**Product**
A brushless servo motor with speed and commutation feedback and an add-on incremental encoder. We sell it from our catalogue to builders of small machine tools and to shops that refit old ones. They need a feed motor that bolts on and runs from the amplifier they own.

**Volume and cost**
- 3,000 a year
- Works cost under EUR 450, encoder included
- We are an electric-motor works: at most EUR 150,000 for tooling, and coils are put in by hand by two winders

**Performance**
- 4 Nm lasting at standstill, 12 Nm peak, 6000 rpm
- At least 2 Nm lasting at 6000 rpm, in still air at 40 °C
- Shaft load 400 N radial at the middle of the shaft end, 100 N axial
- Bearing life 15,000 h at a mean 2000 rpm under that load
- No brake

**Must fit**
- Pilot and bolt circle of IEC FF115: 95 j6, four M8 bolts on a 115 mm circle
- Plain shaft end 14 k6 x 30
- Amplifier: 300 V link, 15 A lasting, 40 A peak. It reads a three-phase speed voltage of 2.7 V per 1000 rpm, three commutation signals and a temperature sensor
- Existing cable sets with round screwed plugs: power M35 x 1.5, signal M26 x 1.5
- Standard 58 mm encoder: 50 mm spigot, 6 x 10 shaft. The buyer must be able to change it without disturbing the motor's own feedback

**Size and mass**
- At most 400 mm behind the mounting face, cables aside
- Within 115 mm square; only the connectors and their mounting may stand out, up to 125 mm above the shaft's axis
- At most 10 kg

**Environment**
- Oil mist and splashed coolant, IP54
- Must protect itself against overheating

---

## What the shaft and the amplifier demand

All positions count rearward from the mounting face. The radial load acts 15 mm in front of it. With bearing centres at 19.5 and 208.5, the front bearing carries 400 × 223.5 / 189 = 473 N and the rear one 73 N.

At 6000 rpm the shaft turns at 628 rad/s. The back voltage must stay well under 300 V, yet 12 Nm may take no more than 40 A. A torque constant near 0.35 Nm/A satisfies both: 0.35 × 628 = 220 V, and 12 / 0.35 = 34 A.

## Long and slim, with no gearing

| Choice | Alternative | Why the alternative loses |
|---|---|---|
| Direct drive | Small motor with a 3:1 reducer | It must run at 18,000 rpm, and gears add play |
| Stack 82 across, 130 long | The same section, 65 long | 4 Nm needs twice the current density, which makes four times the heat in each millimetre of slot |
| Nine coils, one side to a slot | Eighteen coils, two sides to a slot | 54,000 coils a year by hand instead of 27,000 |
| Rotor halves staggered | Skewed stator | Liners and coils would have to follow twisted slots |
| Extruded housing | Cast housing | 1° of draft over 190 mm costs 3.3 mm a side |
| One magnet ring for speed and commutation | Two rings | A second ring to buy and align |

## Getting 4 Nm out of an 82 mm stack

The stator has 18 slots and the rotor six poles. Three coils of 17 turns in series give 51 turns a phase. With two phases carrying current and an estimated 0.58 T in the gap, 4 × 51 × 0.58 T × 0.129 m × 0.023 m = 0.35 Nm/A. Standstill torque then takes 11.4 A.

Magnets 3.5 thick sit on a 37 mm core. A 0.5 glass bandage brings the rotor to 45 mm in a 46 mm bore, which leaves 0.5 mm of air. At 6000 rpm the 0.35 kg of magnets pull the bandage with 0.35 × 0.0203 × 628² / 2π = 446 N, or about 7 MPa over 0.5 × 130 mm.

Cogging repeats every 20°. The rear half of the core is stacked turned over, which shifts its magnets by 10° and cancels the main part. One sheet serves both halves. It is 38.2 mm across its ribs, so its blank can come out of the stator sheet's 46 mm slug.

## Heat out through a shrink fit

The stack is 0.10 to 0.135 mm tight in the aluminium housing. The fit is lost 0.10 / (82 × 11.5e-6) = 106 K above room temperature, near 127 °C. Three 130 °C thermistors in the winding should trip with the housing near 110 °C. A retaining compound fills the joint, and a dog-point screw keys the stack.

Grooves and corner ribs enlarge the housing's surface. The corners are milled back for 47 mm behind the flange, where the M8 bolts go in.

## Bearings, shaft and seal

Both bearings are 6202-2Z C3. The front one locates the shaft; the rear one slides under a 90 N wave spring. An outward pull adds to the spring, so the front bearing sees up to 190 N axially. I estimate 20,000 h of fatigue life; the grease's life when hot has to be worked out.

The shaft's highest bending stress is in the 14.5 mm undercut behind the front bearing: 73 N × 183.5 mm = 13.4 Nm, or 45 MPa. Peak torque adds 20 MPa of shear. The circlip groove is the sharper notch: 400 N × 29 mm gives 40 MPa, times 3 for the notch 120 MPa. 42CrMo4 bears about 300 MPa in reversed bending even annealed.

The seal runs on a hardened 20 mm sleeve, so the shaft itself needs no hardening.

## Feedback in the rear shield, encoder outside it

A six-pole ring turns inside a nine-tooth wound stator and gives the speed voltage. Three Hall latches on a ring board read the same ring. A key, a pin in the hub and a pin in the carrier set the angles of the ring and the wound stator. Fits leave about 4° of error, and the carrier's slots trim 11° each way.

The encoder sits on the rear cover under three clamps, driven by a bellows coupling. The key for the coupling's rear clamp screw enters through a plugged hole in the cover's side. Changing the encoder leaves the tachogenerator and the latches alone.

## Leads and connectors

Both receptacles face the shaft end, above the housing, clear of the encoder. The phase leads pass a window in the shield and end, together with the earth lead, in a keyed four-way plug under the connector block. A loop of lead lets the block be lifted 40 mm to unplug it. Earth has its own screw on a bare boss. The signal harness plugs into the board.

## Pieces, materials and processes

With EUR 150,000 for all tools, I spend on sheet dies, because they make hundreds of pieces a motor. The castings get gravity dies and the housing a cheap extrusion die.

| Pieces | Material | Process and what it asks |
|---|---|---|
| Housing | 6063-T6 | Extruded, bored from both ends; constant section |
| Flange, shield, cover, connector block | A356 | Gravity die-cast, machined at the seats; draft and 1 mm of stock |
| Stator, rotor and tacho sheets | M400-50A, 0.5 | Stamped, varnish-bonded into stacks |
| Shaft | 42CrMo4 | Turned, knurled, ground between centres |
| Seal sleeve | 100Cr6 | Turned, hardened, ground |
| Retainer, tacho hub, encoder clamps | 11SMnPb30 | Turned from bar or tube |
| Balance plates, tacho carrier | 6061-T6 | Turned, drilled |
| Slot liners, wedges | PET film 0.25 | Die-cut, folded |
| Gasket | NBR | Die-cut |
| Feedback board | FR4 | Etched, populated |
| Rating plate | 5052-H32 | Cut from sheet |

Magnets, bearings, seals, wire, coupling, encoder, connectors and screws are bought.

## Keeping coolant out

O-rings seal three spigots, the encoder and both receptacles. A lip seal closes the shaft, bonded seals sit under the retainer screws, a taper plug closes the access hole, and a flat gasket lies under the block. Four lands on the block stop the gasket's squeeze at a fifth.

## Order of assembly and service

1. Wind, lace and bake the stator. Heat the housing to 200 °C and slide the stack in along the dog.
2. Press plates and core on the shaft, glue and bandage the magnets, balance.
3. Fit retainer, bearings, circlip, sleeve, flange and seal; put the rotor in.
4. Fit shield, earth, carrier, hub and board; set the phase.
5. Wire the block on the bench, plug in the leads, screw it down and plug the harness into the board.
6. Fit coupling, cover and encoder; tighten the coupling's rear clamp through the side hole.

## Check against the brief

| Target | Verdict |
|---|---|
| 4 Nm, 12 Nm | 11.4 A and 34 A, within the amplifier's 15 A and 40 A; heating to be tested |
| 6000 rpm on 300 V | 220 V back voltage; to be tested |
| Amplifier's 40 A peak | Missed: the internal lead plug is good for 35 A for 30 s |
| 2 Nm at 6000 rpm | Estimate 2.5 Nm; to be tested |
| Shaft loads | Met for the shaft, 120 MPa at the notch against 300 MPa |
| 15,000 h | Estimate 20,000 h, grease life not included; to be tested |
| No brake | Met |
| FF115 pilot and bolt circle, 14 k6 x 30 | Met: 95 j6, four 9 mm holes on 115 mm, shaft end 14 x 30 |
| Speed voltage, commutation, temperature signals | All provided; 2.7 V is set on test by weakening the ring; its drop with heat is still open |
| Cable sets | Threads met, M35 x 1.5 and M26 x 1.5; contact layout to be tested |
| Encoder fit and exchange | Met: 50 mm seat, 6 mm coupling bore, side hole for the key |
| 400 mm long | Met, 363 mm |
| 115 mm square | Met, 100.5 mm over the rating plate |
| 125 mm above axis | Met, 109.3 mm over the power cap |
| 10 kg | Adding up the parts gives about 9 kg; to be weighed |
| IP54 | To be tested |
| Overheating | Thermistors fitted; trip point to be tested |
| EUR 450; EUR 150,000 tooling | Not costed, which must be done before release; the extrusion, the gravity dies and the shared sheet serve both |
| Two winders | Nine main coils a motor serve it, but nine tacho coils come on top; time to be tested |

Trade-offs I accept:
- Iron and friction losses, an estimated 120 W at 6000 rpm, cut the lasting torque at speed.
- The housing's M5 threads stand 1.5 mm from a cooling groove, and the retainer's screw holes 3.35 mm from the bearing seat, provided a tightening test shows that both thin walls hold.

Still open: the speed voltage drops 0.035 % a kelvin, about 2 % over 60 K. The buyer has to say whether the amplifier allows that; if not, the ring needs compensating.

One weak spot I don't accept: the internal lead plug is good for 35 A for 30 s, so 12 Nm leaves it almost no margin, and the amplifier's 40 A peak can overheat it. Before release, plug and socket must become a pair that is rated for that peak and fits between block and tacho carrier, with a plug that still passes the shield's window. The model still has the 35 A pair. The power receptacle is also rated 35 A; its maker must confirm 40 A peaks, or it changes too.

design.py (build123d, millimetres) builds the pieces and their assembly, and ends with product, the parts list, where each made piece names the folder of its shop programs. Its other words: bodies: what moves as one, the first standing still; joins: how the copies of a body hold; joints: a tree, each at 0 in the pose drawn; flexible: thin and springy; cables: drawn only; order: each copy with the way it comes from, and how far; show: about six seconds of the product at work; in_place: wound, tied or threaded where it sits; yearly: how many are made in a year; spec: the ratings, loads, sizes and flows of such a product; drives: what moves each axis; tools: tool points with their payload. Part 1 of 2:

FILE: design.py
"""Brushless servo motor, 4 Nm at standstill, 6000 rpm, with tachogenerator, Hall board and add-on encoder."""

import functools
import math

from build123d import *


# Round pieces stand on their own z axis, which points to the motor's rear; their y is up.
# A size that ends in _at counts along that axis from the flange's mounting face.

# Body
side = 100
half = side / 2
flange_t = 15
housing_l = 190
shield_l = 70
cover_l = 41
housing_at = flange_t
shield_at = housing_at + housing_l
cover_at = shield_at + shield_l
encoder_at = cover_at + cover_l

# Gravity die castings
stock = 1  # on machined faces
draft_long = 1
draft_out = 2
draft_core = 1.5
draft_in = 3
cast_r = 1.5
cast_wall = 5

# Spigots between flange, housing, shield and cover
register_d = 86
spigot_l = 6
spigot_play = 0.05
spigot_bore = 76
cord = 2
ring_groove_w, ring_groove_depth, ring_groove_from = 2.7, 1.6, 2  # the cord is squeezed by a fifth
ring_lead_in, ring_lead_in_l = 0.7, 1.8
small_cord, small_groove_w, small_groove_depth = 1.5, 2, 1.15  # O-rings of the encoder and the receptacles
dowel_d, dowel_l, dowel_depth, dowel_socket_d = 3, 10, 6, 3.2
flange_dowel_place, shield_dowel_place, cover_dowel_place = (0, -46.5), (8, -46), (26, -43)

# Blind tapped holes: length of thread, depth of drill
tie_tapping, pad_tapping, cover_tapping, small_tapping, clamp_tapping = (13, 16), (9, 11.5), (10, 13), (8, 10), (7, 9)

# Flange: bolt circle and 95 j6 pilot of IEC 60072 FF115, holes for M8
flange_corner = 8
pilot_d, pilot_h = 95, 3
recess_d, recess_floor_d, recess_z = 80, 76, 1.5
mount_circle, mount_d = 115, 9
tie_out, tie_across = 45, 29
tie_hole = 5.5
pocket_w, pocket_out, pocket_depth = 13, 46, 5.5
retainer_circle = 46
retainer_sink_d, retainer_seat_z, retainer_hole = 8, 12.5, 4.3
bonded_seal = (4.1, 7.2, 1)  # under each retainer screw's head
flange_hub_d, flange_hub_end = 45, 26.8
flange_boss_d, flange_rib = 12, 3

# Housing
band_w = 27
groove_w, rib_w = 4.5, 2.5
groove_depths = (5, 8)
land_edge = 33.5
corner_rib_pitch = 7
corner_rib_tips = (62.5, 61.5)  # along the diagonal: the middle rib and its neighbours
corner_rib_root = 54
edge_r = 0.6
relief_l, relief_d = 47, 16.5  # clears an ISO 7089 washer for M8
extruded_bore = 80
stop_l = 4

# Rear shield
octagon_cut, octagon_r = 12, 2
lug_t = 11
channel_w, channel_out, channel_across = 13.5, 46, 29.5
pad_w, pad_l, pad_top, pad_r = 94, 49, 61, 4
pad_middle = 24
pad_screw_along, pad_screw_across = 19, 42
well_l, well_w, well_r, well_floor = 38, 82, 18, 45
throat_w, throat_r = 62, 8
cover_register_d = 88
shield_hub_d, shield_hub_end, shield_hole = 45, 14, 30
window_r, window_w, window_span = 31, 9.5, 36
earth_r, earth_angle, earth_boss_d, earth_boss_end, earth_face_d = 34, 130, 10, 8, 12
carrier_screw_r, carrier_boss_d = 37.5, 9
cover_screw_r = 53.5
three_ways = (30, 150, 270)

# Rear cover
cover_plate_t = 9
cup_d, cup_edge = 88, 2.5
cup_bore, cup_end_t = 80, 4
cover_sink_d, cover_seat_z, cover_hole = 8, 4.5, 4.5
clamp_r, clamp_boss_d, clamp_boss_h = 34, 8, 7
access_d, access_pitch, access_l, access_z = 8, 1, 8, 31.5
pry_w, pry_depth, pry_out, pry_r = 8, 1.5, 46, 3

# Connector block: stands on its own z, x along the motor
gasket_t, gasket_gap = 1, 0.8
land_r, land_play = 4.5, 0.5
block_foot = -gasket_gap - stock
base_l, base_w, base_t, base_r = 47, 93, 4, 2.5
block_front, block_back, block_w, block_r = -base_l / 2, 14.5, 92, 4
block_high, block_low = 46, 39
roof_flat = (-31, -6)
roof_step, roof_low_end, roof_drop = 9, 35, 8
scallop_r, block_edge = 5.5, 1.5
block_wall, block_front_wall = 3.2, 12
partition_y, partition_t = 4, 7
block_hole = 4.5
power_y, power_z, power_seat = -22, 26, 24
signal_y, signal_z, signal_seat = 25, 23, 19
socket_depth, socket_lead_in, socket_lock = 14, 0.7, 7.5

# Receptacles and caps
power_collar, power_barrel, power_cap_d = 39, 35, 43
signal_collar, signal_barrel, signal_cap_d = 29, 26, 31
collar_t, barrel_end, barrel_pitch = 3.5, 25, 1.5
tail_l, tail_ring_at, tail_recess = block_front_wall, 2, 1.8
insert_l, insert_wall, contact_depth = 2, 1.5, 6
cap_l, cap_floor, cap_knurl_l = 24, 3.5, 10
power_pin_r, signal_pin_r = 7, 5.5
eyelet_t = 0.5

# Plug between the winding and the block
lead_d, lead_ways, lead_pitch = 2.8, 4, 5
lead_plug_t, lead_plug_l, lead_plug_in = 6, 16, 10
lead_socket_t, lead_socket_l, lead_socket_wall, lead_foot_t = 8, 18, 1.5, 2
lead_socket_x, lead_screw_xs = 5, (-9, -2.5)

# Stator
sheet_t = 0.5
sheets = 260
stack_l = sheets * sheet_t
stack_at = 50
# The housing's seat is bored to 82 M7, which is 0.10 to 0.135 tight. It stays tight until the housing is at 127 C; the thermistors trip with it near 110 C
stator_d, stator_bore, shrink_fit = 82, 46, 0.1
slots, poles = 18, 6
slot_pitch = 360 / slots
first_slot = 10
tooth_w, slot_mouth, slot_top, slot_bottom = 4, 2.2, 24, 36.5
slot_flare = math.sin(math.radians(slot_pitch / 2))
slot_r = (slot_bottom * slot_flare - tooth_w / 2) / (1 + slot_flare)
notch_w, notch_depth, notches = 3.7, 1.8, 3
lock_d, lock_l, lock_dog_d, lock_dog_l = 5, 10, 3.5, 2.5  # ISO 4028
lock_at, lock_in = stack_at + stack_l - 4, 1.5  # at the seat's mouth, so that the dog guides the stack all the way in
liner_t, liner_from, cuff = 0.25, 24.6, 2
wedge_t, wedge_r, wedge_lap = 0.25, 0.25, 3
head_r, head_w, head_from, head_to = 31.7, 6, 7, 16
paper_t = 0.25
head_step = 2 * head_r * slot_flare / math.sqrt(3 + slot_flare ** 2)
lace_w, lace_t = 2.5, 0.3
thermistor_angles, thermistor_h = [108 + 2 * k * slot_pitch for k in range(3)], 1.5  # one in each phase

# Rotor
core_d, core_bore, core_fit = 37, 20, 0.04
core_hole_d, core_hole_r = 5, 14
core_sheets = sheets
core_rib_w, core_rib_h = 1.1, 0.6
tab_play, tab_tip, tab_floor = 0.1, 8.9, 8.75  # the sheets' tab and the shaft's groove, from the axis
magnet_rows, magnet_t, magnet_edge, magnet_span = 4, 3.5, 1.4, 56
row_l, row_play = stack_l / magnet_rows, 0.3  # each pair of rows lies between a balance plate and the other half's ribs
magnet_l = row_l - row_play
stagger = slot_pitch / 2  # between the rotor's two halves
rotor_d = core_d + 2 * magnet_t
bandage_t = 0.5
plate_t, front_plate_bore = 5, 21  # the front plate passes clear over the knurl
trim_d, trim_r = 3, 17

# Bearings and seal
front_bearing, front_bearing_at = (15, 35, 11), 14  # 6202: 20,000 h under the rated shaft loads at a mean 2000 rpm
rear_bearing, rear_bearing_at = (15, 35, 11), 203  # 6202
ball_circle, ball_d = 25, 6
ring_share, bearing_grip = 0.32, 0.004
seal_d, seal_w, seal_at = 30, 7, 5
circlip_t, circlip_groove_d, circlip_groove_w = 1, 14.3, 1.1  # DIN 471, 15 x 1
retainer_d, retainer_bore, retainer_t, retainer_gap = 55, 29.5, 4.5, 0.3
wave_gap, wave_t, wave_d, wave_bore = 2, 0.46, 34.6, 27.8

# Shaft
end_d, end_l = 14, 30  # 14 k6 x 30
front_centre, centre_tapping = 7, (12.5, 17)  # M5 centre hole, as deep as DIN 332 D
rear_centre = 2
sleeve_d, sleeve_fit = 20, 0.02
shoulder_d, shoulder_l, collar_d, neck_d = 20.5, 2, 24, 19
hub_seat_d, hub_play, hub_at, hub_l = 12, 0.03, 215, 28
nut_d, nut_pitch, nut_end = 10, 1, 258.5
tail_d, coupling_seat_d, shaft_end = 8, 6, 296
undercut_w, undercut_depth = 1.5, 0.25
key_w, key_l, key_depth, key_at = 4, 14, 2.5, 229  # DIN 6885 A
keyway_to = 7.8

# Tachogenerator and Hall board
tacho_d, tacho_bore, tacho_sheets, tacho_at = 56, 35, 16, 232
tacho_slots, tacho_tooth, tacho_mouth, tacho_slot_in, tacho_slot_out = 9, 4, 2.5, 19, 25
tacho_coil_r, tacho_coil_l, tacho_coil_t = 21.6, 4.4, 3
tacho_coat, tacho_coat_d, tacho_coat_bore = 0.25, 51.4, 35.6
tacho_first, tacho_pitch = 30, 360 / tacho_slots
# The latches stand 30 electrical degrees off the tacho's teeth, so each 60 degree window lies in the middle of a flat top,
# and on the axes of the motor's coils, so with the carrier in the middle of its slots they switch where the phases must
hall_angles = [tacho_first + k * tacho_pitch + 30 / (poles / 2) for k in (4, 5, 6)]
ring_d, ring_bore, ring_l = 34, 25, 14
index_d, index_l, index_slot, index_depth = 2, 6, 2.1, 4  # pins that clock the magnet ring and the tacho's stack
index_ridge_d = 2.1  # DIN 1474, over the ridges that grip in the hole
index_angle, ring_notch_l, tacho_notch_depth, tacho_index_in = 270, 3, 1.2, 1
hub_neck_d, hub_collar_d, hub_collar_t = 18, 30, 3
glue_gap = 0.06
carrier_at = shield_at + shield_hub_end
carrier_l, carrier_d, carrier_flange_d, carrier_floor = 27, 67, 81.5, 3
carrier_hole, carrier_spigot_l, carrier_room = 24, 2.5, 52
phasing_w, phasing_span = 3.4, 22  # trims 11 degrees each way; tabs, ribs, key, pins and dowel leave about 4
board_at = carrier_at + carrier_l
board_d, board_hole, board_t = 69.5, 22, 1.6
board_screw_r, board_screw_hole, board_screw_angles = 30.8, 3.2, (90, 210, 330)
lead_hole_d, lead_hole_r, lead_hole_angle = 8, 24, 10  # the tacho's plug passes through
header_pitch, header_h, header_floor, plug_h = 2, 5.6, 1.5, 9
harness_ways, tacho_ways, thermistor_ways = (6, 2), (2, 2), (2, 1)
harness_place, tacho_place, thermistor_place = (0, 18), (18, -8), (-24, 6)

# Encoder: 58 synchro flange with a 50 f7 spigot and a 6 x 10 shaft
encoder_d, encoder_l, encoder_seam = 58, 47, 20
encoder_spigot_d, encoder_spigot_l = 50, 3
encoder_flange_t, encoder_groove_w = 3, 4
encoder_shaft_d, encoder_shaft_l = 6, 10
outlet_z, outlet_angle = 41, 264
coupling_d, coupling_l, coupling_hub, coupling_at = 19, 24, 7, 286
clamp_d, clamp_lip_d, clamp_lip_t, clamp_hole, clamp_pinch = 9.5, 14, 2, 3.4, 0.2
cable_d = 6
plug_d, plug_l, plug_place, plug_turn = 26, 60, (273, -69), 5
tie_bore, tie_w, tie_t = 13, 4.8, 1.3
tie_places = [((223, -72, 7.8), 0), ((252, -150, 7.8), 197)]

# Rating plate
label_l, label_w, label_t, label_at = 70, 24, 0.5, 160

tie_holes = [(i * a, j * b) for a, b in ((tie_out, tie_across), (tie_across, tie_out)) for i in (1, -1) for j in (1, -1)]
side_tie_holes = tie_holes[:4]
pad_screws = [(i * pad_screw_along, j * pad_screw_across) for i in (1, -1) for j in (1, -1)]
sockets = [(power_y, power_z, power_seat), (signal_y, signal_z, signal_seat)]


def polar(r, angle):
    return r * math.cos(math.radians(angle)), r * math.sin(math.radians(angle))


def lean(depth, angle):
    return depth * math.tan(math.radians(angle))


def chamfered(*corners):
    """A path of (r, z); a third number chamfers that corner."""
    path = []
    for k, (r, z, *size) in enumerate(corners):
        for other in (corners[k - 1], corners[(k + 1) % len(corners)]) if size else ():
            share = size[0] / math.dist((r, z), other[:2])
            path.append((r + (other[0] - r) * share, z + (other[1] - z) * share))
        if not size:
            path.append((r, z))
    return path


def blend(before, corner, after, radius):
    """Start, middle and end of the arc that rounds a corner."""
    a, b = (before - corner).normalized(), (after - corner).normalized()
    angle = math.radians(a.get_angle(b)) / 2
    return corner + a * radius / math.tan(angle), corner + (a + b).normalized() * radius * (1 / math.sin(angle) - 1), corner + b * radius / math.tan(angle)


def outline(corners, plane=Plane.XZ):
    """A face through the corners; a third number rounds that corner."""
    points = [Vector(*c[:2]) for c in corners]
    turns = [blend(points[k - 1], p, points[(k + 1) % len(points)], c[2]) if len(c) > 2 else (p,) for k, (p, c) in enumerate(zip(points, corners))]
    lines = [Edge.make_line(a[-1], b[0]) for a, b in zip(turns, turns[1:] + turns[:1]) if (a[-1] - b[0]).length > 1e-6]
    face = Face(Wire(lines + [Edge.make_three_point_arc(*t) for t in turns if len(t) == 3]))
    return plane * (face if face.normal_at().Z > 0 else -face)


def bore(path):
    """The room between a path of (r, z) and the axis."""
    return outline([(0, path[0][1]), *path, (0, path[-1][1])])


@functools.cache
def tapped(d, pitch, thread, depth):
    """A blind tapped hole from z = 0 down, with its tap drill and the drill's point."""
    core = (d - pitch) / 2
    with BuildPart() as hole:
        revolve(outline([(0, 0), (d / 2, 0), (d / 2, -thread), (core, -thread), (core, -depth), (0, -depth - lean(core, 20))]), Axis.Z)
    return hole.part


def spigot(d, way):
    """From the joint face to the tip of a spigot, with its O-ring groove."""
    r, root = (d - spigot_play) / 2, d / 2 - ring_groove_depth
    a, b = way * ring_groove_from, way * (ring_groove_from + ring_groove_w)
    return [(r, 0), (r, a), (root, a), (root, b), (r, b), (r, way * (spigot_l - 0.5)), (r - 0.5, way * spigot_l)]


def octagon(across, z):
    cut = across / 2 - octagon_cut
    corners = [(across / 2, -cut), (across / 2, cut), (cut, across / 2), (-cut, across / 2)]
    return outline([(k * x, k * y, octagon_r) for k in (1, -1) for x, y in corners], Plane.XY.offset(z))


def pocket_corners(z, within):
    """The edges between floor and wall of the pockets that were just cut into the body's sides."""
    return edges(Select.LAST).filter_by_position(Axis.Z, z - 0.01, z + 0.01).filter_by(lambda e: max(abs(e.center().X), abs(e.center().Y)) < within)


UP = (Align.CENTER, Align.CENTER, Align.MIN)
DOWN = (Align.CENTER, Align.CENTER, Align.MAX)
OVER = Rot(180, 0, 0)

# ---------------------------------------------------------------- Flange

flange_face = [(pilot_d / 2, 0), (pilot_d / 2, 0.5 - pilot_h), (pilot_d / 2 - 0.5, -pilot_h)]
flange_recess = [(recess_d / 2, -pilot_h), (recess_floor_d / 2, recess_z), (seal_d / 2 + 0.5, recess_z), (seal_d / 2, recess_z + 0.5)]
flange_spigot = [(r, flange_t + z) for r, z in spigot(register_d, 1)]
flange_seats = [(front_bearing[1] / 2 + 0.5, flange_hub_end), (front_bearing[1] / 2, flange_hub_end - 0.5), (front_bearing[1] / 2, front_bearing_at),
                (seal_d / 2, front_bearing_at), (seal_d / 2, recess_z)]


def flange_casting():
    back, floor, top = flange_t + stock, recess_z + cast_wall, flange_hub_end + stock
    nose, tip = -pilot_h - stock, flange_t + spigot_l + stock
    pilot, rim, seat = pilot_d / 2 + stock, register_d / 2 + stock, front_bearing[1] / 2 - stock
    with BuildPart() as casting:
        with BuildSketch(Plane.XY.offset(back)):
            RectangleRounded(side, side, flange_corner)
        extrude(amount=-flange_t - 2 * stock, taper=draft_long)
        revolve(bore([(pilot, nose), (pilot + 0.2, 0), (pilot + 0.2, back), (rim + 0.2, back, cast_r), (rim, tip)]), Axis.Z)
        revolve(bore([(recess_d / 2 - stock, nose), (recess_floor_d / 2 - stock / 2, recess_z - stock, cast_r), (seal_d / 2, recess_z - stock)]), Axis.Z, mode=Mode.SUBTRACT)
        # Cored from behind, with a hub, four bosses and four ribs
        revolve(outline([(0, tip), (spigot_bore / 2, tip), (spigot_bore / 2 - lean(tip - floor, draft_in), floor, cast_r), (0, floor)]), Axis.Z, mode=Mode.SUBTRACT)
        with BuildSketch(Plane.XY.offset(top)):
            Circle(flange_hub_d / 2)
            with PolarLocations(retainer_circle / 2, 4):
                Circle(flange_boss_d / 2)
            fillet(vertices().filter_by(lambda v: math.hypot(v.X, v.Y) < flange_hub_d / 2 + 0.1), 3)
        extrude(amount=floor - 1 - top, taper=-draft_out)
        fillet(edges(Select.LAST).filter_by_position(Axis.Z, floor - 0.1, floor + 0.1), cast_r)
        with BuildSketch(Plane.XY.offset(flange_t)):
            with PolarLocations((flange_hub_d + spigot_bore) / 4, 4, 45):
                Rectangle((spigot_bore - flange_hub_d) / 2 + 2, flange_rib)
        extrude(amount=floor - 1 - flange_t, taper=-draft_in)
        fillet(edges(Select.NEW), 1.2)
        revolve(bore([(seal_d / 2 - stock - 0.8, nose), (seal_d / 2 - stock, front_bearing_at + stock), (seat - 0.7, front_bearing_at + stock, cast_r), (seat, top)]), Axis.Z, mode=Mode.SUBTRACT)
        # Pockets for the eight screw heads
        with BuildSketch(Plane.XY.offset(pocket_depth)):
            for angle in range(0, 360, 90):
                with Locations(Rot(0, 0, angle)):
                    with Locations((pocket_out + pocket_w / 2, tie_across), (pocket_out + pocket_w / 2, -tie_across)):
                        SlotCenterToCenter(pocket_w, pocket_w)
        extrude(amount=nose - pocket_depth, taper=-draft_out, mode=Mode.SUBTRACT)
        fillet(pocket_corners(pocket_depth, half - 1), cast_r)
    return casting.part


def make_flange():
    with BuildPart() as flange:
        add(flange_casting())
        revolve(outline([(side, 0), *flange_face, *flange_recess, (0, recess_z + 0.5), (0, -10), (side, -10)]), Axis.Z, mode=Mode.SUBTRACT)
        inner = spigot_bore / 2 - 2
        revolve(outline([(side, flange_t), *flange_spigot, (inner, flange_t + spigot_l), (inner, flange_hub_end), *flange_seats, (0, recess_z), (0, 40), (side, 40)]), Axis.Z, mode=Mode.SUBTRACT)
        with PolarLocations(mount_circle / 2, 4, 45):
            Hole(mount_d / 2)
        with Locations(*tie_holes):
            Hole(tie_hole / 2)
        with PolarLocations(retainer_circle / 2, 4):
            Hole(retainer_hole / 2)
            Cylinder(retainer_sink_d / 2, retainer_seat_z, align=UP, mode=Mode.SUBTRACT)
        with Locations((*flange_dowel_place, flange_t)):
            add(dowel_socket(), mode=Mode.SUBTRACT)
    return flange.part


@functools.cache
def dowel_hole():
    """Reamed 3 H7"""
    return tapped(dowel_d, 0.2, dowel_depth, dowel_depth + 1)


@functools.cache
def dowel_socket():
    """Drilled with play: the spigot centres, and the dowel only clocks"""
    r = dowel_socket_d / 2
    with BuildPart() as hole:
        revolve(outline([(0, 0), (r, 0), (r, -dowel_depth), (0, -dowel_depth - lean(r, 20))]), Axis.Z)
    return hole.part


# ---------------------------------------------------------------- Housing

seat_from = stack_at - housing_at
LOCK = Plane(origin=(half, 0, lock_at - housing_at), z_dir=(1, 0, 0))
housing_front_bore = [(register_d / 2 + ring_lead_in, 0), (register_d / 2, ring_lead_in_l), (register_d / 2, seat_from - stop_l), (extruded_bore / 2, seat_from - stop_l)]
housing_rear_bore = [(register_d / 2 + ring_lead_in, housing_l), (register_d / 2, housing_l - ring_lead_in_l), (register_d / 2, seat_from + stack_l + 2), (stator_d / 2 + 0.6, seat_from + stack_l + 2),
                     (stator_d / 2, seat_from + stack_l), (stator_d / 2, seat_from), (extruded_bore / 2, seat_from)]


def housing_section():
    """One eighth runs from the middle of a side, past two grooves and a land, over the ribs to the diagonal."""
    def slanted(along, across, *radius):
        return ((along + across) / math.sqrt(2), (along - across) / math.sqrt(2), *radius)

    eighth = []
    for k, depth in enumerate(groove_depths):
        y = band_w / 2 + k * (groove_w + rib_w)
        eighth += [(half, y, edge_r), (half - depth, y, 2), (half - depth, y + groove_w, 2), (half, y + groove_w, edge_r)]
    outer, inner = corner_rib_pitch + rib_w / 2, corner_rib_pitch - rib_w / 2
    eighth += [(half, land_edge, edge_r), (land_edge + outer * math.sqrt(2), land_edge, 1),
               slanted(corner_rib_tips[1], outer, 1), slanted(corner_rib_tips[1], inner, 1),
               slanted(corner_rib_root, inner, 2), slanted(corner_rib_root, rib_w / 2, 2), slanted(corner_rib_tips[0], rib_w / 2, 1)]
    quarter = eighth + [(y, x, r) for x, y, r in reversed(eighth)]
    corners = quarter + [(-y, x, r) for x, y, r in quarter]
    return outline(corners + [(-x, -y, r) for x, y, r in corners], Plane.XY)


def make_housing():
    with BuildPart() as housing:
        extrude(housing_section(), housing_l, dir=(0, 0, 1))
        revolve(bore(housing_front_bore + housing_rear_bore[::-1]), Axis.Z, mode=Mode.SUBTRACT)
        # Room for the heads and washers of the M8 mounting bolts
        with BuildSketch():
            with PolarLocations((land_edge + 20) * math.sqrt(2), 4, 45, rotate=False):
                RectangleRounded(40, 40, relief_d / 2)
            with PolarLocations(mount_circle / 2, 4, 45):
                Circle(relief_d / 2)
        extrude(amount=relief_l, mode=Mode.SUBTRACT)
        with Locations(*[Pos(x, y, 0) * OVER for x, y in tie_holes], *[Pos(x, y, housing_l) for x, y in side_tie_holes]):
            add(tapped(5, 0.8, *tie_tapping), mode=Mode.SUBTRACT)
        with Locations(Pos(*flange_dowel_place, 0) * OVER, Pos(*shield_dowel_place, housing_l)):
            add(dowel_hole(), mode=Mode.SUBTRACT)
        # The stator screw lies under the rating plate
        with Locations(LOCK):
            Cylinder(lock_d / 2, half - stator_d / 2 + 1, align=DOWN, mode=Mode.SUBTRACT)
    return housing.part


# ---------------------------------------------------------------- Rear shield

rear_seat_from = rear_bearing_at - shield_at
rear_seat_to = rear_seat_from + rear_bearing[2] + wave_gap
shield_rear_side = side - 2 * lean(shield_l, draft_long)
shield_bore = cover_register_d - 2 * stock
shield_spigot = spigot(register_d, -1)
shield_seats = [(rear_bearing[1] / 2 + 0.5, rear_seat_from), (rear_bearing[1] / 2, rear_seat_from + 0.5), (rear_bearing[1] / 2, rear_seat_to),
                (shield_hole / 2, rear_seat_to), (shield_hole / 2, shield_hub_end)]
shield_register = [(cover_register_d / 2 + ring_lead_in, shield_l), (cover_register_d / 2, shield_l - ring_lead_in_l), (cover_register_d / 2, shield_l - spigot_l - 1), (shield_bore / 2 - 1, shield_l - spigot_l - 3)]
carrier_seat_r = carrier_flange_d / 2 + 0.5
PAD = Plane(origin=(0, pad_top, pad_middle), x_dir=(0, 0, 1), z_dir=(0, 1, 0))


def shield_room():
    """The cored room for the feedback unit, without what stands in it"""
    with BuildPart() as room:
        revolve(outline([(0, cast_wall), (shield_bore / 2 - lean(shield_l - cast_wall, draft_core), cast_wall, cast_r), (shield_bore / 2, shield_l + stock), (0, shield_l + stock)]), Axis.Z)
    return room.part


def shield_well():
    """The way for the leads through the pad"""
    with BuildPart() as well:
        with BuildSketch(PAD.offset(3 * stock)):
            RectangleRounded(well_l, well_w, well_r)
        extrude(amount=well_floor - pad_top - 3 * stock, taper=draft_out)
        fillet(edges().group_by(Axis.Y)[0], cast_r)
        with BuildSketch(PAD.offset(well_floor - pad_top)):
            RectangleRounded(well_l - 5, throat_w, throat_r)
        extrude(amount=-20, taper=draft_out)
    return well.part


def shield_casting():
    front, back, nose = -stock, shield_l + stock, -spigot_l - stock
    rim, seat, hub = register_d / 2 + stock, rear_bearing[1] / 2 - stock, shield_hub_d / 2
    with BuildPart() as casting:
        with BuildSketch(Plane.XY.offset(front)):
            with Locations((0, pad_top + stock - 15)):
                Rectangle(pad_w + 0.6, 30 + 2 * lean(pad_l, draft_long))
        extrude(amount=pad_l - front, taper=draft_long)
        fillet(edges().filter_by(Axis.Y).group_by(Axis.Z)[-1], pad_r)
        extrude(octagon(side, front), back - front, dir=(0, 0, 1), taper=draft_long)
        fillet(edges(Select.NEW).filter_by_position(Axis.Z, 1, back), cast_r)
        # Channels for the heads of the four housing screws
        with BuildSketch(Plane.XY.offset(lug_t)):
            with GridLocations(2 * channel_out + channel_w, 2 * channel_across, 2, 2):
                SlotCenterToCenter(channel_w, channel_w)
        extrude(amount=shield_l, taper=-draft_long, mode=Mode.SUBTRACT)
        fillet(pocket_corners(lug_t, half - 1), cast_r)
        add([shield_room(), shield_well()], mode=Mode.SUBTRACT)
        # Spigot, bearing hub, bosses and the window for the leads
        revolve(outline([(spigot_bore / 2, nose), (rim, nose), (rim + 0.2, front, cast_r), (rim + 3, front), (rim + 3, 1), (hub, 1), (hub, front), (spigot_bore / 2 - lean(spigot_l, draft_in), front, cast_r)]), Axis.Z)
        revolve(bore([(hub, rear_seat_from - stock), (hub + 0.8, front, cast_r), (hub + 3, front), (hub + 3, cast_wall), (hub + 0.6, cast_wall, cast_r), (hub, shield_hub_end + stock)]), Axis.Z)
        with BuildSketch(Plane.XY.offset(shield_hub_end + stock)):
            with PolarLocations(carrier_screw_r + 1.5, 3, three_ways[0]):
                SlotCenterToCenter(3, carrier_boss_d)
        extrude(amount=cast_wall - 1 - shield_hub_end - stock, taper=-draft_in)
        fillet(edges(Select.NEW), 1.2)
        with Locations((*polar(earth_r, earth_angle), cast_wall - 1)):
            Cone(earth_boss_d / 2 + 0.3, earth_boss_d / 2, earth_boss_end + stock - cast_wall + 1, align=UP)
        fillet(edges(Select.NEW), 1)
        with BuildSketch(Plane.XY.offset(cast_wall)):
            SlotArc(CenterArc((0, 0), window_r, 90 - window_span / 2, window_span, mode=Mode.PRIVATE), window_w)
        extrude(amount=front - cast_wall, taper=-draft_in, mode=Mode.SUBTRACT)
        revolve(bore([(seat, rear_seat_from - stock), (seat - 0.6, rear_seat_to - stock, cast_r), (shield_hole / 2 - stock, rear_seat_to - stock), (shield_hole / 2 - stock - 0.3, shield_hub_end + stock)]), Axis.Z, mode=Mode.SUBTRACT)
    return casting.part


def make_shield():
    with BuildPart() as shield:
        add(shield_casting())
        inner = spigot_bore / 2 - 2
        revolve(outline([(side, 0), *shield_spigot, (inner, -spigot_l), (inner, rear_seat_from), *shield_seats, (carrier_seat_r, shield_hub_end), (carrier_seat_r, shield_hub_end + 2),
                         (0, shield_hub_end + 2), (0, -10), (side, -10)]), Axis.Z, mode=Mode.SUBTRACT)
        revolve(bore([(side, shield_l + 5), (side, shield_l), *shield_register]), Axis.Z, mode=Mode.SUBTRACT)
        with Locations(PAD):
            Box(side, side, 5, align=UP, mode=Mode.SUBTRACT)
            with Locations(*pad_screws):
                add(tapped(4, 0.7, *pad_tapping), mode=Mode.SUBTRACT)
        with Locations(*side_tie_holes):
            Cylinder(tie_hole / 2, lug_t, align=UP, mode=Mode.SUBTRACT)
        with Locations((0, 0, shield_l)):
            with PolarLocations(cover_screw_r, 4, 45):
                add(tapped(4, 0.7, *cover_tapping), mode=Mode.SUBTRACT)
        with Locations(*[(*polar(carrier_screw_r, a), shield_hub_end) for a in three_ways]):
            add(tapped(3, 0.5, *small_tapping), mode=Mode.SUBTRACT)
        # The earth's seat is spot-faced, and masked against the paint with its thread
        with Locations((*polar(earth_r, earth_angle), earth_boss_end)):
            Cylinder(earth_face_d / 2, 2 * stock, align=UP, mode=Mode.SUBTRACT)
            Cylinder(2, earth_boss_end + stock, align=DOWN, mode=Mode.SUBTRACT)
        with Locations(Pos(*shield_dowel_place, 0) * OVER):
            add(dowel_socket(), mode=Mode.SUBTRACT)
        with Locations((*cover_dowel_place, shield_l)):
            add(dowel_hole(), mode=Mode.SUBTRACT)
    return shield.part


# ---------------------------------------------------------------- Rear cover

cover_spigot = spigot(cover_register_d, -1)
encoder_seat = [(encoder_spigot_d / 2 + r, cover_l - z) for r, z in
                ((small_groove_w, 0), (small_groove_w, small_groove_depth), (0.3, small_groove_depth), (0, small_groove_depth + 0.3), (0, cup_end_t))]
ACCESS = Plane(origin=(cup_d / 2, 0, access_z), z_dir=(1, 0, 0))


def cover_casting():
    front, back, nose, floor = -stock, cover_l + stock, -spigot_l - stock, cover_l - cup_end_t
    rim, seat = cover_register_d / 2 + stock, encoder_spigot_d / 2 - stock
    with BuildPart() as casting:
        extrude(octagon(shield_rear_side, front), cover_plate_t - front, dir=(0, 0, 1), taper=draft_out)
        revolve(outline([(0, nose), (rim, nose), (rim + 0.2, front, cast_r), (rim + 2.5, front), (rim + 2.5, cover_plate_t), (cup_d / 2, cover_plate_t, cast_r),
                         (cup_d / 2 - lean(back - cover_plate_t, draft_core), back, cup_edge), (0, back)]), Axis.Z)
        # Cored from the front, with three bosses for the clamp screws
        revolve(outline([(0, nose), (cup_bore / 2, nose), (cup_bore / 2 - lean(floor - nose, draft_out), floor, cast_r), (seat, floor), (seat - 0.3, back), (0, back)]), Axis.Z, mode=Mode.SUBTRACT)
        with BuildSketch(Plane.XY.offset(floor - clamp_boss_h)):
            with PolarLocations(clamp_r + 1.5, 3, three_ways[0]):
                SlotCenterToCenter(3, clamp_boss_d)
        extrude(amount=clamp_boss_h + 1, taper=-draft_in)
        fillet(edges(Select.NEW), 1.2)
    return casting.part


def make_cover():
    with BuildPart() as cover:
        add(cover_casting())
        revolve(bore([(side, -10), (side, 0), *cover_spigot]), Axis.Z, mode=Mode.SUBTRACT)
        revolve(bore([(side, cover_l + 5), (side, cover_l), *encoder_seat]), Axis.Z, mode=Mode.SUBTRACT)
        with Locations((0, 0, cover_plate_t)):
            with PolarLocations(cover_screw_r, 4, 45):
                CounterBoreHole(cover_hole / 2, cover_sink_d / 2, cover_plate_t - cover_seat_z)
        with Locations(*[(*polar(clamp_r, a), cover_l) for a in three_ways]):
            add(tapped(3, 0.5, *clamp_tapping), mode=Mode.SUBTRACT)
        # The key for the coupling goes in here
        with Locations(ACCESS):
            Cylinder(access_d / 2, 8, align=DOWN, mode=Mode.SUBTRACT)
        # Notches above and below for prying the cover off
        with BuildSketch():
            with PolarLocations(pry_out + pry_r, 2, 90):
                SlotCenterToCenter(pry_w, 2 * pry_r, rotation=90)
        extrude(amount=pry_depth, mode=Mode.SUBTRACT)
        with Locations(Pos(*cover_dowel_place, 0) * OVER):
            add(dowel_socket(), mode=Mode.SUBTRACT)
    return cover.part


# ---------------------------------------------------------------- Connector block and gasket

def roof(drop):
    """The block seen from the front: high over the power receptacle, low over the signal one."""
    y, high, low = block_w / 2, block_high - drop, block_low - drop
    r = max(4 - drop, 2.5)
    return outline([(-y - 4, -2), (y + 4, -2), (y + 4, low - roof_drop - drop / 6), (roof_low_end - drop / 4, low, r), (roof_step - drop / 4, low, 4), (roof_flat[1] - drop / 4, high, r),
                    (roof_flat[0] + drop / 4, high, r), (-y - 4, high - roof_drop - 2 - drop / 6)], Plane.YZ)


def block_room():
    """A partition parts the power leads from the signal ones, and carries the lead socket"""
    x0, x1, y = block_front + block_front_wall, block_back - block_wall, block_w / 2 - block_wall
    with BuildPart() as room:
        for way in (1, -1):
            near = partition_y + way * partition_t / 2
            plan = [(x1, near, 3), (x1, way * y, 3), (x0 + 3, way * y, 3), (x0, way * (y - 7), 3), (x0, near, 3)]
            extrude(outline(plan[::way], Plane.XY.offset(block_foot)), block_high, dir=(0, 0, 1), taper=draft_core)
        extrude(roof(block_wall), half, both=True, mode=Mode.INTERSECT)
        walls = faces().filter_by(lambda f: abs(f.normal_at().Z) < 0.1)
        fillet([e for e in walls.edges() if e.bounding_box().min.Z > base_t], cast_r)
    return room.part


def block_casting():
    front = block_front - stock - lean(block_high, draft_long)
    with BuildPart() as casting:
        with BuildSketch():
            with Locations(((front + block_back) / 2, 0)):
                Rectangle(block_back - front, block_w)
            fillet(vertices().group_by(Axis.X)[-1], block_r)
        extrude(amount=block_high + 1, taper=draft_long)
        extrude(roof(0), half, both=True, mode=Mode.INTERSECT)
        walls = faces().filter_by(lambda f: abs(f.normal_at().Z) < 0.1 and f.normal_at().X > -0.9)
        fillet([e for e in walls.edges() if e.bounding_box().min.Z > base_t], block_edge)
        # Hollows beside the two front screws
        with BuildSketch():
            with Locations(*[(-pad_screw_along - 10 + scallop_r, way * (pad_screw_across + 10 - scallop_r)) for way in (1, -1)]):
                RectangleRounded(20, 20, scallop_r)
        extrude(amount=block_high, taper=-draft_long, mode=Mode.SUBTRACT)
        with BuildSketch(Plane.XY.offset(block_foot)):
            with Locations(((front + base_l / 2) / 2, 0)):
                RectangleRounded(base_l / 2 - front + 0.6, base_w + 0.1, base_r)
        extrude(amount=base_t - block_foot, taper=draft_out)
        add(block_room(), mode=Mode.SUBTRACT)
    return casting.part


def lands(r):
    """The four corners on which the block stands, each reaching r past its screw."""
    with BuildSketch() as corners:
        with GridLocations(2 * pad_screw_along + 20, 2 * pad_screw_across + 20, 2, 2):
            RectangleRounded(20 + 2 * r, 20 + 2 * r, r)
    return corners.sketch


def make_block():
    with BuildPart() as block:
        add(block_casting())
        with Locations((0, 0, -gasket_gap)):
            Box(side, side, 5, align=DOWN, mode=Mode.SUBTRACT)
        # The screws draw the lands onto the pad, and that squeezes the gasket between them by a fifth
        with BuildSketch():
            Rectangle(base_l + 10, base_w + 10)
            add(lands(land_r), mode=Mode.SUBTRACT)
        extrude(amount=-gasket_gap, mode=Mode.SUBTRACT)
        with Locations((block_front, 0, 0)):
            Box(5, side, side, align=(Align.MAX, Align.CENTER, Align.CENTER), mode=Mode.SUBTRACT)
        # Reamed seats for the receptacles; each is locked from below, inside the gasket's line
        for y, z, d in sockets:
            with Locations(Plane(origin=(block_front, y, z), z_dir=(-1, 0, 0))):
                CounterSinkHole(d / 2, d / 2 + socket_lead_in, socket_depth, counter_sink_angle=90)
            with Locations((block_front + socket_lock, y, 0)):
                Cylinder(lock_d / 2, z, align=UP, mode=Mode.SUBTRACT)
        with Locations(*[Pos(x, partition_y, 0) * OVER for x in lead_screw_xs]):
            add(tapped(3, 0.5, *small_tapping), mode=Mode.SUBTRACT)
        with Locations(*[(x, y, base_t) for x, y in pad_screws]):
            Cylinder(block_hole / 2, base_t + gasket_gap, align=DOWN, mode=Mode.SUBTRACT)
    return block.part


def make_gasket():
    with BuildPart() as gasket:
        with BuildSketch():
            Rectangle(base_l, base_w)
            RectangleRounded(well_l, well_w, well_r, mode=Mode.SUBTRACT)
            add(lands(land_r + land_play), mode=Mode.SUBTRACT)
        extrude(amount=gasket_t)
    return gasket.part


# ---------------------------------------------------------------- Stator

def slot_half(x, inset=0):
    """Half a slot's width, between teeth with parallel flanks."""
    return lean(x, slot_pitch / 2) - (tooth_w / 2 + inset) / math.cos(math.radians(slot_pitch / 2))


def flank(along, inset, way=1):
    """A point beside a slot's flank, measured along its tooth from the axis."""
    (x, y), (u, v) = polar(along, slot_pitch / 2), polar(tooth_w / 2 + inset, slot_pitch / 2 - 90)
    return x + u, way * (y + v)


def mirrored(upper):
    return upper + [(x, -y, *r) for x, y, *r in reversed(upper)]


def slot_corners():
    bottom = (slot_bottom, slot_half(slot_bottom), slot_r)
    upper = [(stator_bore / 2 - 1, slot_mouth / 2), (slot_top, slot_mouth / 2), (slot_top, slot_half(slot_top), 0.3), bottom]
    return mirrored(upper)


def slot_floor(inset):
    return slot_bottom - inset, slot_half(slot_bottom - inset, inset), slot_r - inset


def make_stator_sheet():
    with BuildPart() as sheet:
        with BuildSketch():
            Circle((stator_d + shrink_fit) / 2)
            Circle(stator_bore / 2, mode=Mode.SUBTRACT)
            with PolarLocations(0, slots):
                add(outline(slot_corners(), Plane.XY), mode=Mode.SUBTRACT)
            # Notches for the stacking jig; one of them takes the stator screw's dog
            with PolarLocations(stator_d / 2, notches, -slot_pitch / 2):
                RectangleRounded(2 * notch_depth, notch_w, 0.3, mode=Mode.SUBTRACT)
        extrude(amount=sheet_t)
    return sheet.part


liner_play = 0.02
wedge_inset, wedge_to = liner_t + 2 * liner_play, liner_from + wedge_lap


def make_liner():
    """Film, folded to a U. Its ends stand out of the stack, and their turned-back cuffs are left off"""
    outer, inner = liner_play, liner_play + liner_t
    with BuildPart() as liner:
        with BuildSketch(Plane.XY.offset(-cuff)):
            add(outline(mirrored([slot_floor(inner), flank(liner_from, inner), flank(liner_from, outer), slot_floor(outer)]), Plane.XY))
        extrude(amount=stack_l + 2 * cuff)
    return liner.part


def make_wedge():
    """Film, folded to a channel whose legs lap inside the liner."""
    outer, inner, back = wedge_inset, wedge_inset + wedge_t, slot_top + wedge_t
    with BuildPart() as wedge:
        with BuildSketch(Plane.XY.offset(-cuff)):
            add(outline(mirrored([(slot_top, slot_half(slot_top, outer), wedge_r + wedge_t), flank(wedge_to, outer), flank(wedge_to, inner), (back, slot_half(back, inner), wedge_r)]), Plane.XY))
        extrude(amount=stack_l + 2 * cuff)
    return wedge.part


head_out, head_in = head_r + head_step / 2, head_r - head_step / 2


def make_coil():
    """17 turns of two 1.0 wires in two slots. Each head starts outside its neighbour and ends inside the next."""
    top, lap, under = slot_top + wedge_t + liner_play, wedge_to + liner_play, wedge_inset + wedge_t + liner_play
    a, b = Vector(polar(head_out, slot_pitch)), Vector(polar(head_in, 2 * slot_pitch))
    with BuildLine() as path:
        first = CenterArc((0, 0), head_out, 0, slot_pitch)
        bend = TangentArc(a, (Vector(polar(head_in, slot_pitch)) + Vector(polar(head_out, 2 * slot_pitch))) / 2, tangent=first % 1)
        TangentArc(bend @ 1, b, tangent=bend % 1)
        CenterArc((0, 0), head_in, 2 * slot_pitch, slot_pitch)
    with BuildPart() as coil:
        with BuildSketch(Plane.XY.offset(stack_l / 2 + head_from)):
            SlotArc(path.wire(), head_w)
        extrude(amount=head_to - head_from)
        fillet(edges().group_by(Axis.Z)[-1], 2)
        for angle, r in ((0, head_out), (3 * slot_pitch, head_in)):
            leg = Rot(0, 0, angle) * outline(mirrored([(top, slot_half(top, wedge_inset), 1), slot_floor(wedge_inset)]), Plane.XY)
            extrude(leg, stack_l / 2 + cuff + 0.5, dir=(0, 0, 1))
            w = head_w / 2 - 0.3
            neck = outline([(r - w, w, w - 0.2), (r + w, w, w), (r + w, -w, w), (r - w, -w, w - 0.2)], Plane.XY.offset(stack_l / 2 + head_from))
            loft([Pos(0, 0, stack_l / 2 + cuff + 0.5) * leg, Rot(0, 0, angle) * neck])
            # Room for the wedge's legs
            for way in (1, -1):
                strip = outline([flank(slot_top - 1, 0, way), flank(lap, 0, way), flank(lap, under, way), flank(slot_top - 1, under, way)], Plane.XY)
                extrude(Rot(0, 0, angle) * strip, stack_l / 2 + cuff + liner_play, dir=(0, 0, 1), mode=Mode.SUBTRACT)
        mirror(about=Plane.XY)
    return coil.part


def make_phase_paper():
    """Lies between two heads and wraps round the end of each. Its edges, which the lacing folds over the heads, are left off"""
    wrap, r = 70, head_step / 2
    with BuildPart() as paper:
        with BuildSketch():
            with BuildLine():
                sides = []
                for off in (paper_t / 2, -paper_t / 2):
                    sides.append((CenterArc((head_out, 0), r - off, 180, wrap), CenterArc(polar(head_in, slot_pitch), r + off, slot_pitch, wrap)))
                    CenterArc((0, 0), head_r + off, 0, slot_pitch)
                for outer, inner in zip(*sides):
                    Line(outer @ 1, inner @ 1)
            make_face()
        extrude(amount=(head_to - head_from) / 2, both=True)
    return paper.part


def make_lacing():
    with BuildPart() as lacing:
        with BuildSketch(Plane.XZ):
            RectangleRounded(head_step + head_w + 2 * lace_t + 0.1, head_to - head_from + 2 * lace_t, 0.5)
            Rectangle(head_step + head_w + 0.1, head_to - head_from, mode=Mode.SUBTRACT)
        extrude(amount=lace_w / 2, both=True)
    return lacing.part


def make_thermistor():
    with BuildPart() as bead:
        with BuildSketch():
            SlotOverall(5, 3, rotation=90)
        extrude(amount=thermistor_h)
    return bead.part


# ---------------------------------------------------------------- Rotor, but for the shaft end

def undercut(d, z, way):
    """The relief between a ground diameter and its shoulder at z, from the diameter on."""
    r = d / 2
    return [(r, z + way * undercut_w), (r - undercut_depth, z + way * undercut_w), (r - undercut_depth, z)]


front_seat_d, rear_seat_d, core_seat_d = front_bearing[0] + bearing_grip, rear_bearing[0] + bearing_grip, core_bore + core_fit
collar_from, collar_to = front_bearing_at + front_bearing[2], stack_at - plate_t
plate_seat_d, plate_seat_to = front_plate_bore + core_fit, stack_at - 0.3
groove_from, groove_to = stack_at - 0.5, rear_bearing_at + 0.5
core_to = stack_at + stack_l + plate_t + 1
circlip_at = front_bearing_at - circlip_t
hub_seat_r = (hub_seat_d - hub_play) / 2
thread_from = hub_at + hub_l - 1
thread_relief = (nut_d / 2 - 0.8, thread_from + 2.5)
shaft_profile = chamfered(
    (front_centre / 2, -end_l), (end_d / 2, -end_l, 1), *undercut(end_d, 0, -1), (front_seat_d / 2, 0, 0.3),
    (front_seat_d / 2, front_bearing_at - circlip_groove_w), (circlip_groove_d / 2, front_bearing_at - circlip_groove_w), (circlip_groove_d / 2, front_bearing_at), (front_seat_d / 2, front_bearing_at),
    *undercut(front_seat_d, collar_from, -1), (shoulder_d / 2, collar_from, 0.3), (shoulder_d / 2, collar_from + shoulder_l), (collar_d / 2, collar_from + shoulder_l, 0.5), (collar_d / 2, collar_to, 0.3),
    (plate_seat_d / 2, collar_to), (plate_seat_d / 2, plate_seat_to, 0.3), (core_seat_d / 2, plate_seat_to), (core_seat_d / 2, core_to), (neck_d / 2, core_to + 2),
    (neck_d / 2, rear_bearing_at, 0.5), *undercut(rear_seat_d, rear_bearing_at, 1)[::-1], (rear_seat_d / 2, hub_at, 0.5),
    (hub_seat_r, hub_at), (hub_seat_r, thread_from, 0.5), (thread_relief[0], thread_from), thread_relief, (nut_d / 2, thread_relief[1]),
    (nut_d / 2, nut_end, 0.7), (tail_d / 2, nut_end), (tail_d / 2, coupling_at, 0.2), (coupling_seat_d / 2, coupling_at), (coupling_seat_d / 2, shaft_end, 0.3), (rear_centre / 2, shaft_end))


def make_shaft():
    """The core's seat is knurled up to the rear balance plate's end, and drawn plain"""
    with BuildPart() as shaft:
        # Centre holes at both ends
        revolve(outline([(0, lean(front_centre / 2, 60) - end_l), *shaft_profile, (0, shaft_end - lean(rear_centre / 2, 60))]), Axis.Z)
        with Locations(Pos(0, 0, -end_l) * OVER):
            add(tapped(5, 0.8, *centre_tapping), mode=Mode.SUBTRACT)
        with BuildSketch(Plane(origin=(0, hub_seat_d / 2 - key_depth, key_at), x_dir=(0, 0, 1), z_dir=(0, 1, 0))):
            SlotOverall(key_l, key_w)
        extrude(amount=key_w, mode=Mode.SUBTRACT)
        # The groove for the sheets' tabs lies in line with the keyway, and takes them before the knurl bites
        with BuildSketch(Plane(origin=(0, tab_floor, (groove_from + groove_to) / 2), x_dir=(0, 0, 1), z_dir=(0, 1, 0))):
            SlotCenterToCenter(groove_to - groove_from, key_w)
        extrude(amount=key_w, mode=Mode.SUBTRACT)
    return shaft.part


def make_rotor_sheet():
    """Ribs set the magnets. They stand half the stagger off the tab, and the rear half of the core is stacked turned over."""
    with BuildPart() as sheet:
        with BuildSketch():
            Circle(core_d / 2)
            with PolarLocations(core_d / 2, poles, 90 + stagger / 2):
                RectangleRounded(2 * core_rib_h, core_rib_w, 0.25)
            Circle(core_bore / 2, mode=Mode.SUBTRACT)
            with Locations((0, tab_tip + 1)):
                RectangleRounded(key_w - tab_play, 2, 0.25)
            with PolarLocations(core_hole_r, poles, stagger / 2):
                Circle(core_hole_d / 2, mode=Mode.SUBTRACT)
        extrude(amount=sheet_t)
    return sheet.part


def make_magnet():
    r, a = core_d / 2 + glue_gap / 2, magnet_span / 2
    with BuildPart() as magnet:
        with BuildSketch():
            with BuildLine():
                inside = ThreePointArc(polar(r, -a), (r, 0), polar(r, a))
                outside = ThreePointArc(polar(r + magnet_edge, -a), (rotor_d / 2, 0), polar(r + magnet_edge, a))
                Line(inside @ 0, outside @ 0)
                Line(inside @ 1, outside @ 1)
            make_face()
        extrude(amount=magnet_l)
    return magnet.part


def make_bandage():
    with BuildPart() as bandage:
        Cylinder(rotor_d / 2 + bandage_t, stack_l + plate_t, align=UP)
        Hole(rotor_d / 2)
    return bandage.part


def plate_profile(hole):
    return chamfered((hole / 2, 0, 0.5), (rotor_d / 2, 0, 0.3), (rotor_d / 2, plate_t, 0.3), (hole / 2, plate_t, 0.5))


def make_balance_plate(hole=core_bore):
    with BuildPart() as plate:
        revolve(outline(plate_profile(hole)), Axis.Z)
        # Holes for balancing weights
        with PolarLocations(trim_r, 2 * poles):
            Hole(trim_d / 2)
    return plate.part


def make_front_balance_plate():
    return make_balance_plate(front_plate_bore)


sleeve_bore = front_bearing[0] - sleeve_fit


def sleeve_section(more=0):
    """more: what is left for grinding."""
    inside, outside = sleeve_bore / 2 - more, sleeve_d / 2 + more
    return chamfered((inside, 0, 0.3 + more), (outside, 0, 0.6 + more), (outside, circlip_at, 0.3 + more), (inside, circlip_at, 0.3 + more))


def make_sleeve():
    with BuildPart() as sleeve:
        revolve(outline(sleeve_section()), Axis.Z)
    return sleeve.part


retainer_step = flange_hub_end + retainer_gap - collar_from
retainer_profile = chamfered((retainer_bore / 2, 0, 0.3), (front_bearing[1] / 2 - spigot_play, 0, 0.3), (front_bearing[1] / 2 - spigot_play, retainer_step), (retainer_d / 2, retainer_step, 0.3),
                             (retainer_d / 2, retainer_step + retainer_t, 0.3), (retainer_bore / 2, retainer_step + retainer_t, 0.3))


def make_retainer():
    with BuildPart() as retainer:
        revolve(outline(retainer_profile), Axis.Z)
        with PolarLocations(retainer_circle / 2, 4):
            Hole(4 / 2)
    return retainer.part


def make_inner_ring(d, outside, width):
    with BuildPart() as ring:
        r = (d + ring_share * (outside - d)) / 2
        revolve(outline(chamfered((d / 2, 0, 0.5), (r, 0), (r, width), (d / 2, width, 0.5))), Axis.Z)
        with Locations((0, 0, width / 2)):
            Torus(ball_circle / 2, ball_d / 2 + 0.03, mode=Mode.SUBTRACT)
    return ring.part

def make_outer_ring(d, outside, width):
    with BuildPart() as ring:
        r = (d + ring_share * (outside - d)) / 2 + 0.2
        revolve(outline(chamfered((r, 0), (outside / 2, 0, 0.3), (outside / 2, width, 0.3), (r, width))), Axis.Z)
        with Locations((0, 0, width / 2)):
            Torus(ball_circle / 2, ball_d / 2)
    return ring.part


def make_front_inner_ring():
    return make_inner_ring(*front_bearing)


def make_front_outer_ring():
    return make_outer_ring(*front_bearing)


def make_rear_inner_ring():
    return make_inner_ring(*rear_bearing)


def make_rear_outer_ring():
    return make_outer_ring(*rear_bearing)


def make_seal():
    r, lip = seal_d / 2, sleeve_d / 2 - 0.15
    with BuildPart() as seal:
        revolve(outline([(lip + 0.8, 0), (r, 0), (r, seal_w - 0.5), (r - 0.4, seal_w), (r - 1.4, seal_w), (r - 1.4, 1.6), (lip + 1.8, 1.6), (lip + 1.8, 6), (lip + 0.8, 6), (lip, 4.8), (lip + 0.8, 3)]), Axis.Z)
    return seal.part


def make_circlip():
    with BuildPart() as clip:
        with BuildSketch():
            with Locations((0, -0.4)):
                Circle(circlip_groove_d / 2 + 1.8)
            with Locations((2.2, 8.6), (-2.2, 8.6)):
                Circle(1.7)
                Circle(0.85, mode=Mode.SUBTRACT)
            Circle(circlip_groove_d / 2, mode=Mode.SUBTRACT)
            Rectangle(1.4, 15, align=(Align.CENTER, Align.MIN), mode=Mode.SUBTRACT)
        extrude(amount=circlip_t)
    return clip.part


def make_wave_washer():
    """Three waves, squeezed by 1.8 when fitted; drawn 0.2 into the bearing and the shield"""
    rise = (wave_gap - wave_t) / 2 + 0.2
    with BuildPart() as washer:
        for start in (0, 180):
            for angle in range(start, start + 181, 10):
                with BuildSketch(Plane.XZ.rotated((0, 0, angle))):
                    with Locations(((wave_d + wave_bore) / 4, rise * math.cos(math.radians(3 * angle)))):
                        Rectangle((wave_d - wave_bore) / 2, wave_t)
            loft(ruled=True)
    return washer.part


def make_key():
    with BuildPart() as key:
        with BuildSketch():
            SlotOverall(key_l, key_w)
        extrude(amount=key_w)
    return key.part


# ---------------------------------------------------------------- Tachogenerator and Hall board

ring_from = hub_l - ring_l
hub_profile = chamfered((hub_seat_d / 2, 0, 0.5), (hub_neck_d / 2, 0, 0.5), (hub_neck_d / 2, ring_from - hub_collar_t), (hub_collar_d / 2, ring_from - hub_collar_t, 0.3), (hub_collar_d / 2, ring_from, 0.3),
                        ((ring_bore - glue_gap) / 2, ring_from), ((ring_bore - glue_gap) / 2, hub_l, 0.5), (hub_seat_d / 2, hub_l, 0.5))


ring_seat_r = (ring_bore - glue_gap) / 2
HUB_INDEX = Plane(origin=(-ring_seat_r, 0, ring_from + ring_notch_l / 2), z_dir=(-1, 0, 0))


def make_tacho_hub():
    with BuildPart() as hub:
        revolve(outline(hub_profile), Axis.Z)
        Box(keyway_to, key_w, hub_l, align=(Align.MIN, Align.CENTER, Align.MIN), mode=Mode.SUBTRACT)
        # Reamed 2 H7 for the pin, opposite the keyway
        with Locations(HUB_INDEX):
            add(tapped(index_d, 0.2, index_depth, index_depth + 1), mode=Mode.SUBTRACT)
    return hub.part


def make_magnet_ring():
    """Magnetised with a pole boundary on its notch, which puts its poles in line with the rotor's."""
    with BuildPart() as ring:
        revolve(outline(chamfered((ring_bore / 2, 0, 0.5), (ring_d / 2, 0, 0.3), (ring_d / 2, ring_l, 0.3), (ring_bore / 2, ring_l, 0.5))), Axis.Z)
        Box(ring_d, index_slot, ring_notch_l, align=(Align.MIN, Align.CENTER, Align.MIN), mode=Mode.SUBTRACT)
    return ring.part


def tacho_slot(inset=0):
    """Between the teeth at 0 and at one pitch."""
    y = tacho_tooth / 2 + inset
    with BuildSketch() as slot:
        Circle(tacho_slot_out - inset)
        Circle(tacho_slot_in + inset, mode=Mode.SUBTRACT)
        root = Vector(y / math.tan(math.radians(tacho_pitch / 2)), y)
        Polygon(root, root + Vector(tacho_d, 0), root + Vector(polar(tacho_d, tacho_pitch)), align=None, mode=Mode.INTERSECT)
        fillet(vertices(), 0.5 - inset)
        with PolarLocations(tacho_slot_in - 1, 1, tacho_pitch / 2):
            Rectangle(4, tacho_mouth - 2 * inset)
    return slot.sketch


def make_tacho_sheet():
    with BuildPart() as sheet:
        with BuildSketch():
            Circle((tacho_d - glue_gap) / 2)
            Circle(tacho_bore / 2, mode=Mode.SUBTRACT)
            with PolarLocations(0, tacho_slots):
                add(tacho_slot(), mode=Mode.SUBTRACT)
            # The notch for the carrier's pin lies behind a tooth
            with PolarLocations(tacho_d / 2, 1, index_angle - tacho_first):
                RectangleRounded(2 * tacho_notch_depth, index_slot, 0.25, mode=Mode.SUBTRACT)
        extrude(amount=sheet_t)
    return sheet.part


tacho_l = tacho_sheets * sheet_t
tacho_head = tacho_l / 2 + tacho_coat + tacho_coil_t


def make_tacho_insulation():
    """The epoxy skin in the slots and on the ends of the teeth; bore and rim are masked."""
    with BuildPart() as skin:
        with BuildSketch(Plane.XY.offset(-tacho_coat)):
            Circle(tacho_coat_d / 2)
            Circle(tacho_coat_bore / 2, mode=Mode.SUBTRACT)
            with PolarLocations(0, tacho_slots):
                add(tacho_slot(tacho_coat), mode=Mode.SUBTRACT)
        extrude(amount=tacho_l + 2 * tacho_coat)
        with BuildSketch():
            Circle(tacho_d / 2)
            Circle(tacho_bore / 2, mode=Mode.SUBTRACT)
            with PolarLocations(0, tacho_slots):
                add(tacho_slot(), mode=Mode.SUBTRACT)
        extrude(amount=tacho_l, mode=Mode.SUBTRACT)
    return skin.part


def make_tacho_coil():
    wide, long = tacho_tooth + 2 * tacho_coat, tacho_l + 2 * tacho_coat
    with BuildPart() as coil:
        with BuildSketch(Plane.YZ):
            RectangleRounded(wide + 2 * tacho_coil_t, 2 * tacho_head, tacho_coil_t)
            Rectangle(wide + 0.04, long + 0.04, mode=Mode.SUBTRACT)
        extrude(amount=tacho_coil_l / 2, both=True)
        chamfer(edges().filter_by(lambda e: abs(e.center().X) > 1), 0.6)
    return coil.part


tacho_seat = tacho_at - carrier_at
carrier_profile = chamfered(
    (carrier_hole / 2, -carrier_spigot_l, 0.3), ((shield_hole - spigot_play) / 2, -carrier_spigot_l, 0.5), ((shield_hole - spigot_play) / 2, 0), (carrier_flange_d / 2, 0, 0.3), (carrier_flange_d / 2, carrier_floor, 0.3),
    (carrier_d / 2, carrier_floor), (carrier_d / 2, carrier_l, 0.3), (tacho_d / 2, carrier_l, 0.5), (tacho_d / 2, tacho_seat), (carrier_room / 2, tacho_seat), (carrier_room / 2, carrier_floor), (carrier_hole / 2, carrier_floor, 0.3))


CARRIER_INDEX = Plane(origin=(*polar(carrier_d / 2, index_angle), tacho_seat + tacho_l / 2), z_dir=(*polar(1, index_angle), 0))


def make_carrier():
    with BuildPart() as carrier:
        revolve(outline(carrier_profile), Axis.Z)
        # Slots, so that the carrier can be turned for phasing
        with BuildSketch():
            with PolarLocations(0, 3, three_ways[0]):
                SlotArc(CenterArc((0, 0), carrier_screw_r, -phasing_span / 2, phasing_span, mode=Mode.PRIVATE), phasing_w)
        extrude(amount=carrier_floor, mode=Mode.SUBTRACT)
        with Locations(*[(*polar(board_screw_r, a), carrier_l) for a in board_screw_angles]):
            add(tapped(3, 0.5, *small_tapping), mode=Mode.SUBTRACT)
        # Reamed 2 H7 for the pin that clocks the stack to the board's screws
        with Locations(CARRIER_INDEX):
            Cylinder(index_d / 2, (carrier_d - tacho_d) / 2 + 1, align=DOWN, mode=Mode.SUBTRACT)
    return carrier.part


def make_board():
    with BuildPart() as board:
        with BuildSketch():
            Circle(board_d / 2)
            Circle(board_hole / 2, mode=Mode.SUBTRACT)
            with Locations(*[polar(board_screw_r, a) for a in board_screw_angles]):
                Circle(board_screw_hole / 2, mode=Mode.SUBTRACT)
            with Locations(polar(lead_hole_r, lead_hole_angle)):
                Circle(lead_hole_d / 2, mode=Mode.SUBTRACT)
        extrude(amount=board_t)
    return board.part


def keyed(long, wide, plane):
    """A plug's section, with two corners cut off so that it goes in one way only."""
    x, y, cut = long / 2, wide / 2, 0.75
    return outline([(-x, y), (-x, cut - y), (cut - x, -y), (x - cut, -y), (x, cut - y), (x, y)], plane)


def plug_size(ways):
    return ways[0] * header_pitch + 1.5, ways[1] * header_pitch + 0.5


def make_header(ways):
    long, wide = plug_size(ways)
    with BuildPart() as header:
        Box(long + 2.6, wide + 1.5, header_h, align=UP)
        extrude(keyed(long, wide, Plane.XY.offset(header_floor)), header_h, mode=Mode.SUBTRACT)
    return header.part


def make_board_plug(ways):
    with BuildPart() as plug:
        extrude(keyed(*plug_size(ways), Plane.XY), plug_h - header_floor)
    return plug.part


# ---------------------------------------------------------------- Encoder

def make_encoder():
    r, s, body = encoder_d / 2, encoder_spigot_d / 2, encoder_flange_t + encoder_groove_w
    shaft = encoder_shaft_d / 2 + 0.05
    with BuildPart() as encoder:
        revolve(outline([(shaft, -encoder_spigot_l), (s - 0.5, -encoder_spigot_l), (s - 0.02, 0.5 - encoder_spigot_l), (s - 0.02, 0), (r, 0), (r, encoder_flange_t), (s, encoder_flange_t), (s, body), (r, body),
                         (r, encoder_seam - 0.3), (r - 0.3, encoder_seam), (r, encoder_seam + 0.3), (r, encoder_l, 2.5), (0, encoder_l), (0, 15), (shaft, 15)]), Axis.Z)
        with Locations(Plane(origin=(*polar(r + 1, outlet_angle), outlet_z), z_dir=(*polar(1, outlet_angle), 0))):
            Cylinder(cable_d / 2 + 0.8, 3, align=DOWN)
    return encoder.part


def make_encoder_shaft():
    tip = -encoder_spigot_l - encoder_shaft_l
    with BuildPart() as shaft:
        revolve(outline(chamfered((0, tip), (encoder_shaft_d / 2, tip, 0.5), (encoder_shaft_d / 2, 14.9), (0, 14.9))), Axis.Z)
    return shaft.part


def make_coupling():
    """Two clamp hubs and a bellows of four folds"""
    r, a, b = coupling_d / 2, coupling_hub, coupling_l - coupling_hub
    folds = [a + k * (b - a) / 8 for k in range(1, 8)]
    bellows = [(r - 0.3 if k % 2 == 0 else r - 3, z) for k, z in enumerate(folds)]
    with BuildPart() as coupling:
        revolve(outline([(coupling_seat_d / 2, 0), (r, 0), (r, a), (r - 3, a), *bellows, (r - 3, b), (r, b), (r, coupling_l), (encoder_shaft_d / 2, coupling_l), (encoder_shaft_d / 2, b),
                         (r - 3.6, b), (r - 3.6, a), (coupling_seat_d / 2, a)]), Axis.Z)
        for z in (a / 2, coupling_l - a / 2):
            with Locations((0, 0, z)):
                Box(0.8, r, a - 2, align=(Align.CENTER, Align.MIN, Align.CENTER), mode=Mode.SUBTRACT)
            with BuildSketch(Plane.YZ.offset(3)):
                with Locations((6.2, z)):
                    Circle(2.3)
                    RegularPolygon(1, 6, major_radius=False)
            extrude(amount=r, mode=Mode.SUBTRACT)
    return coupling.part
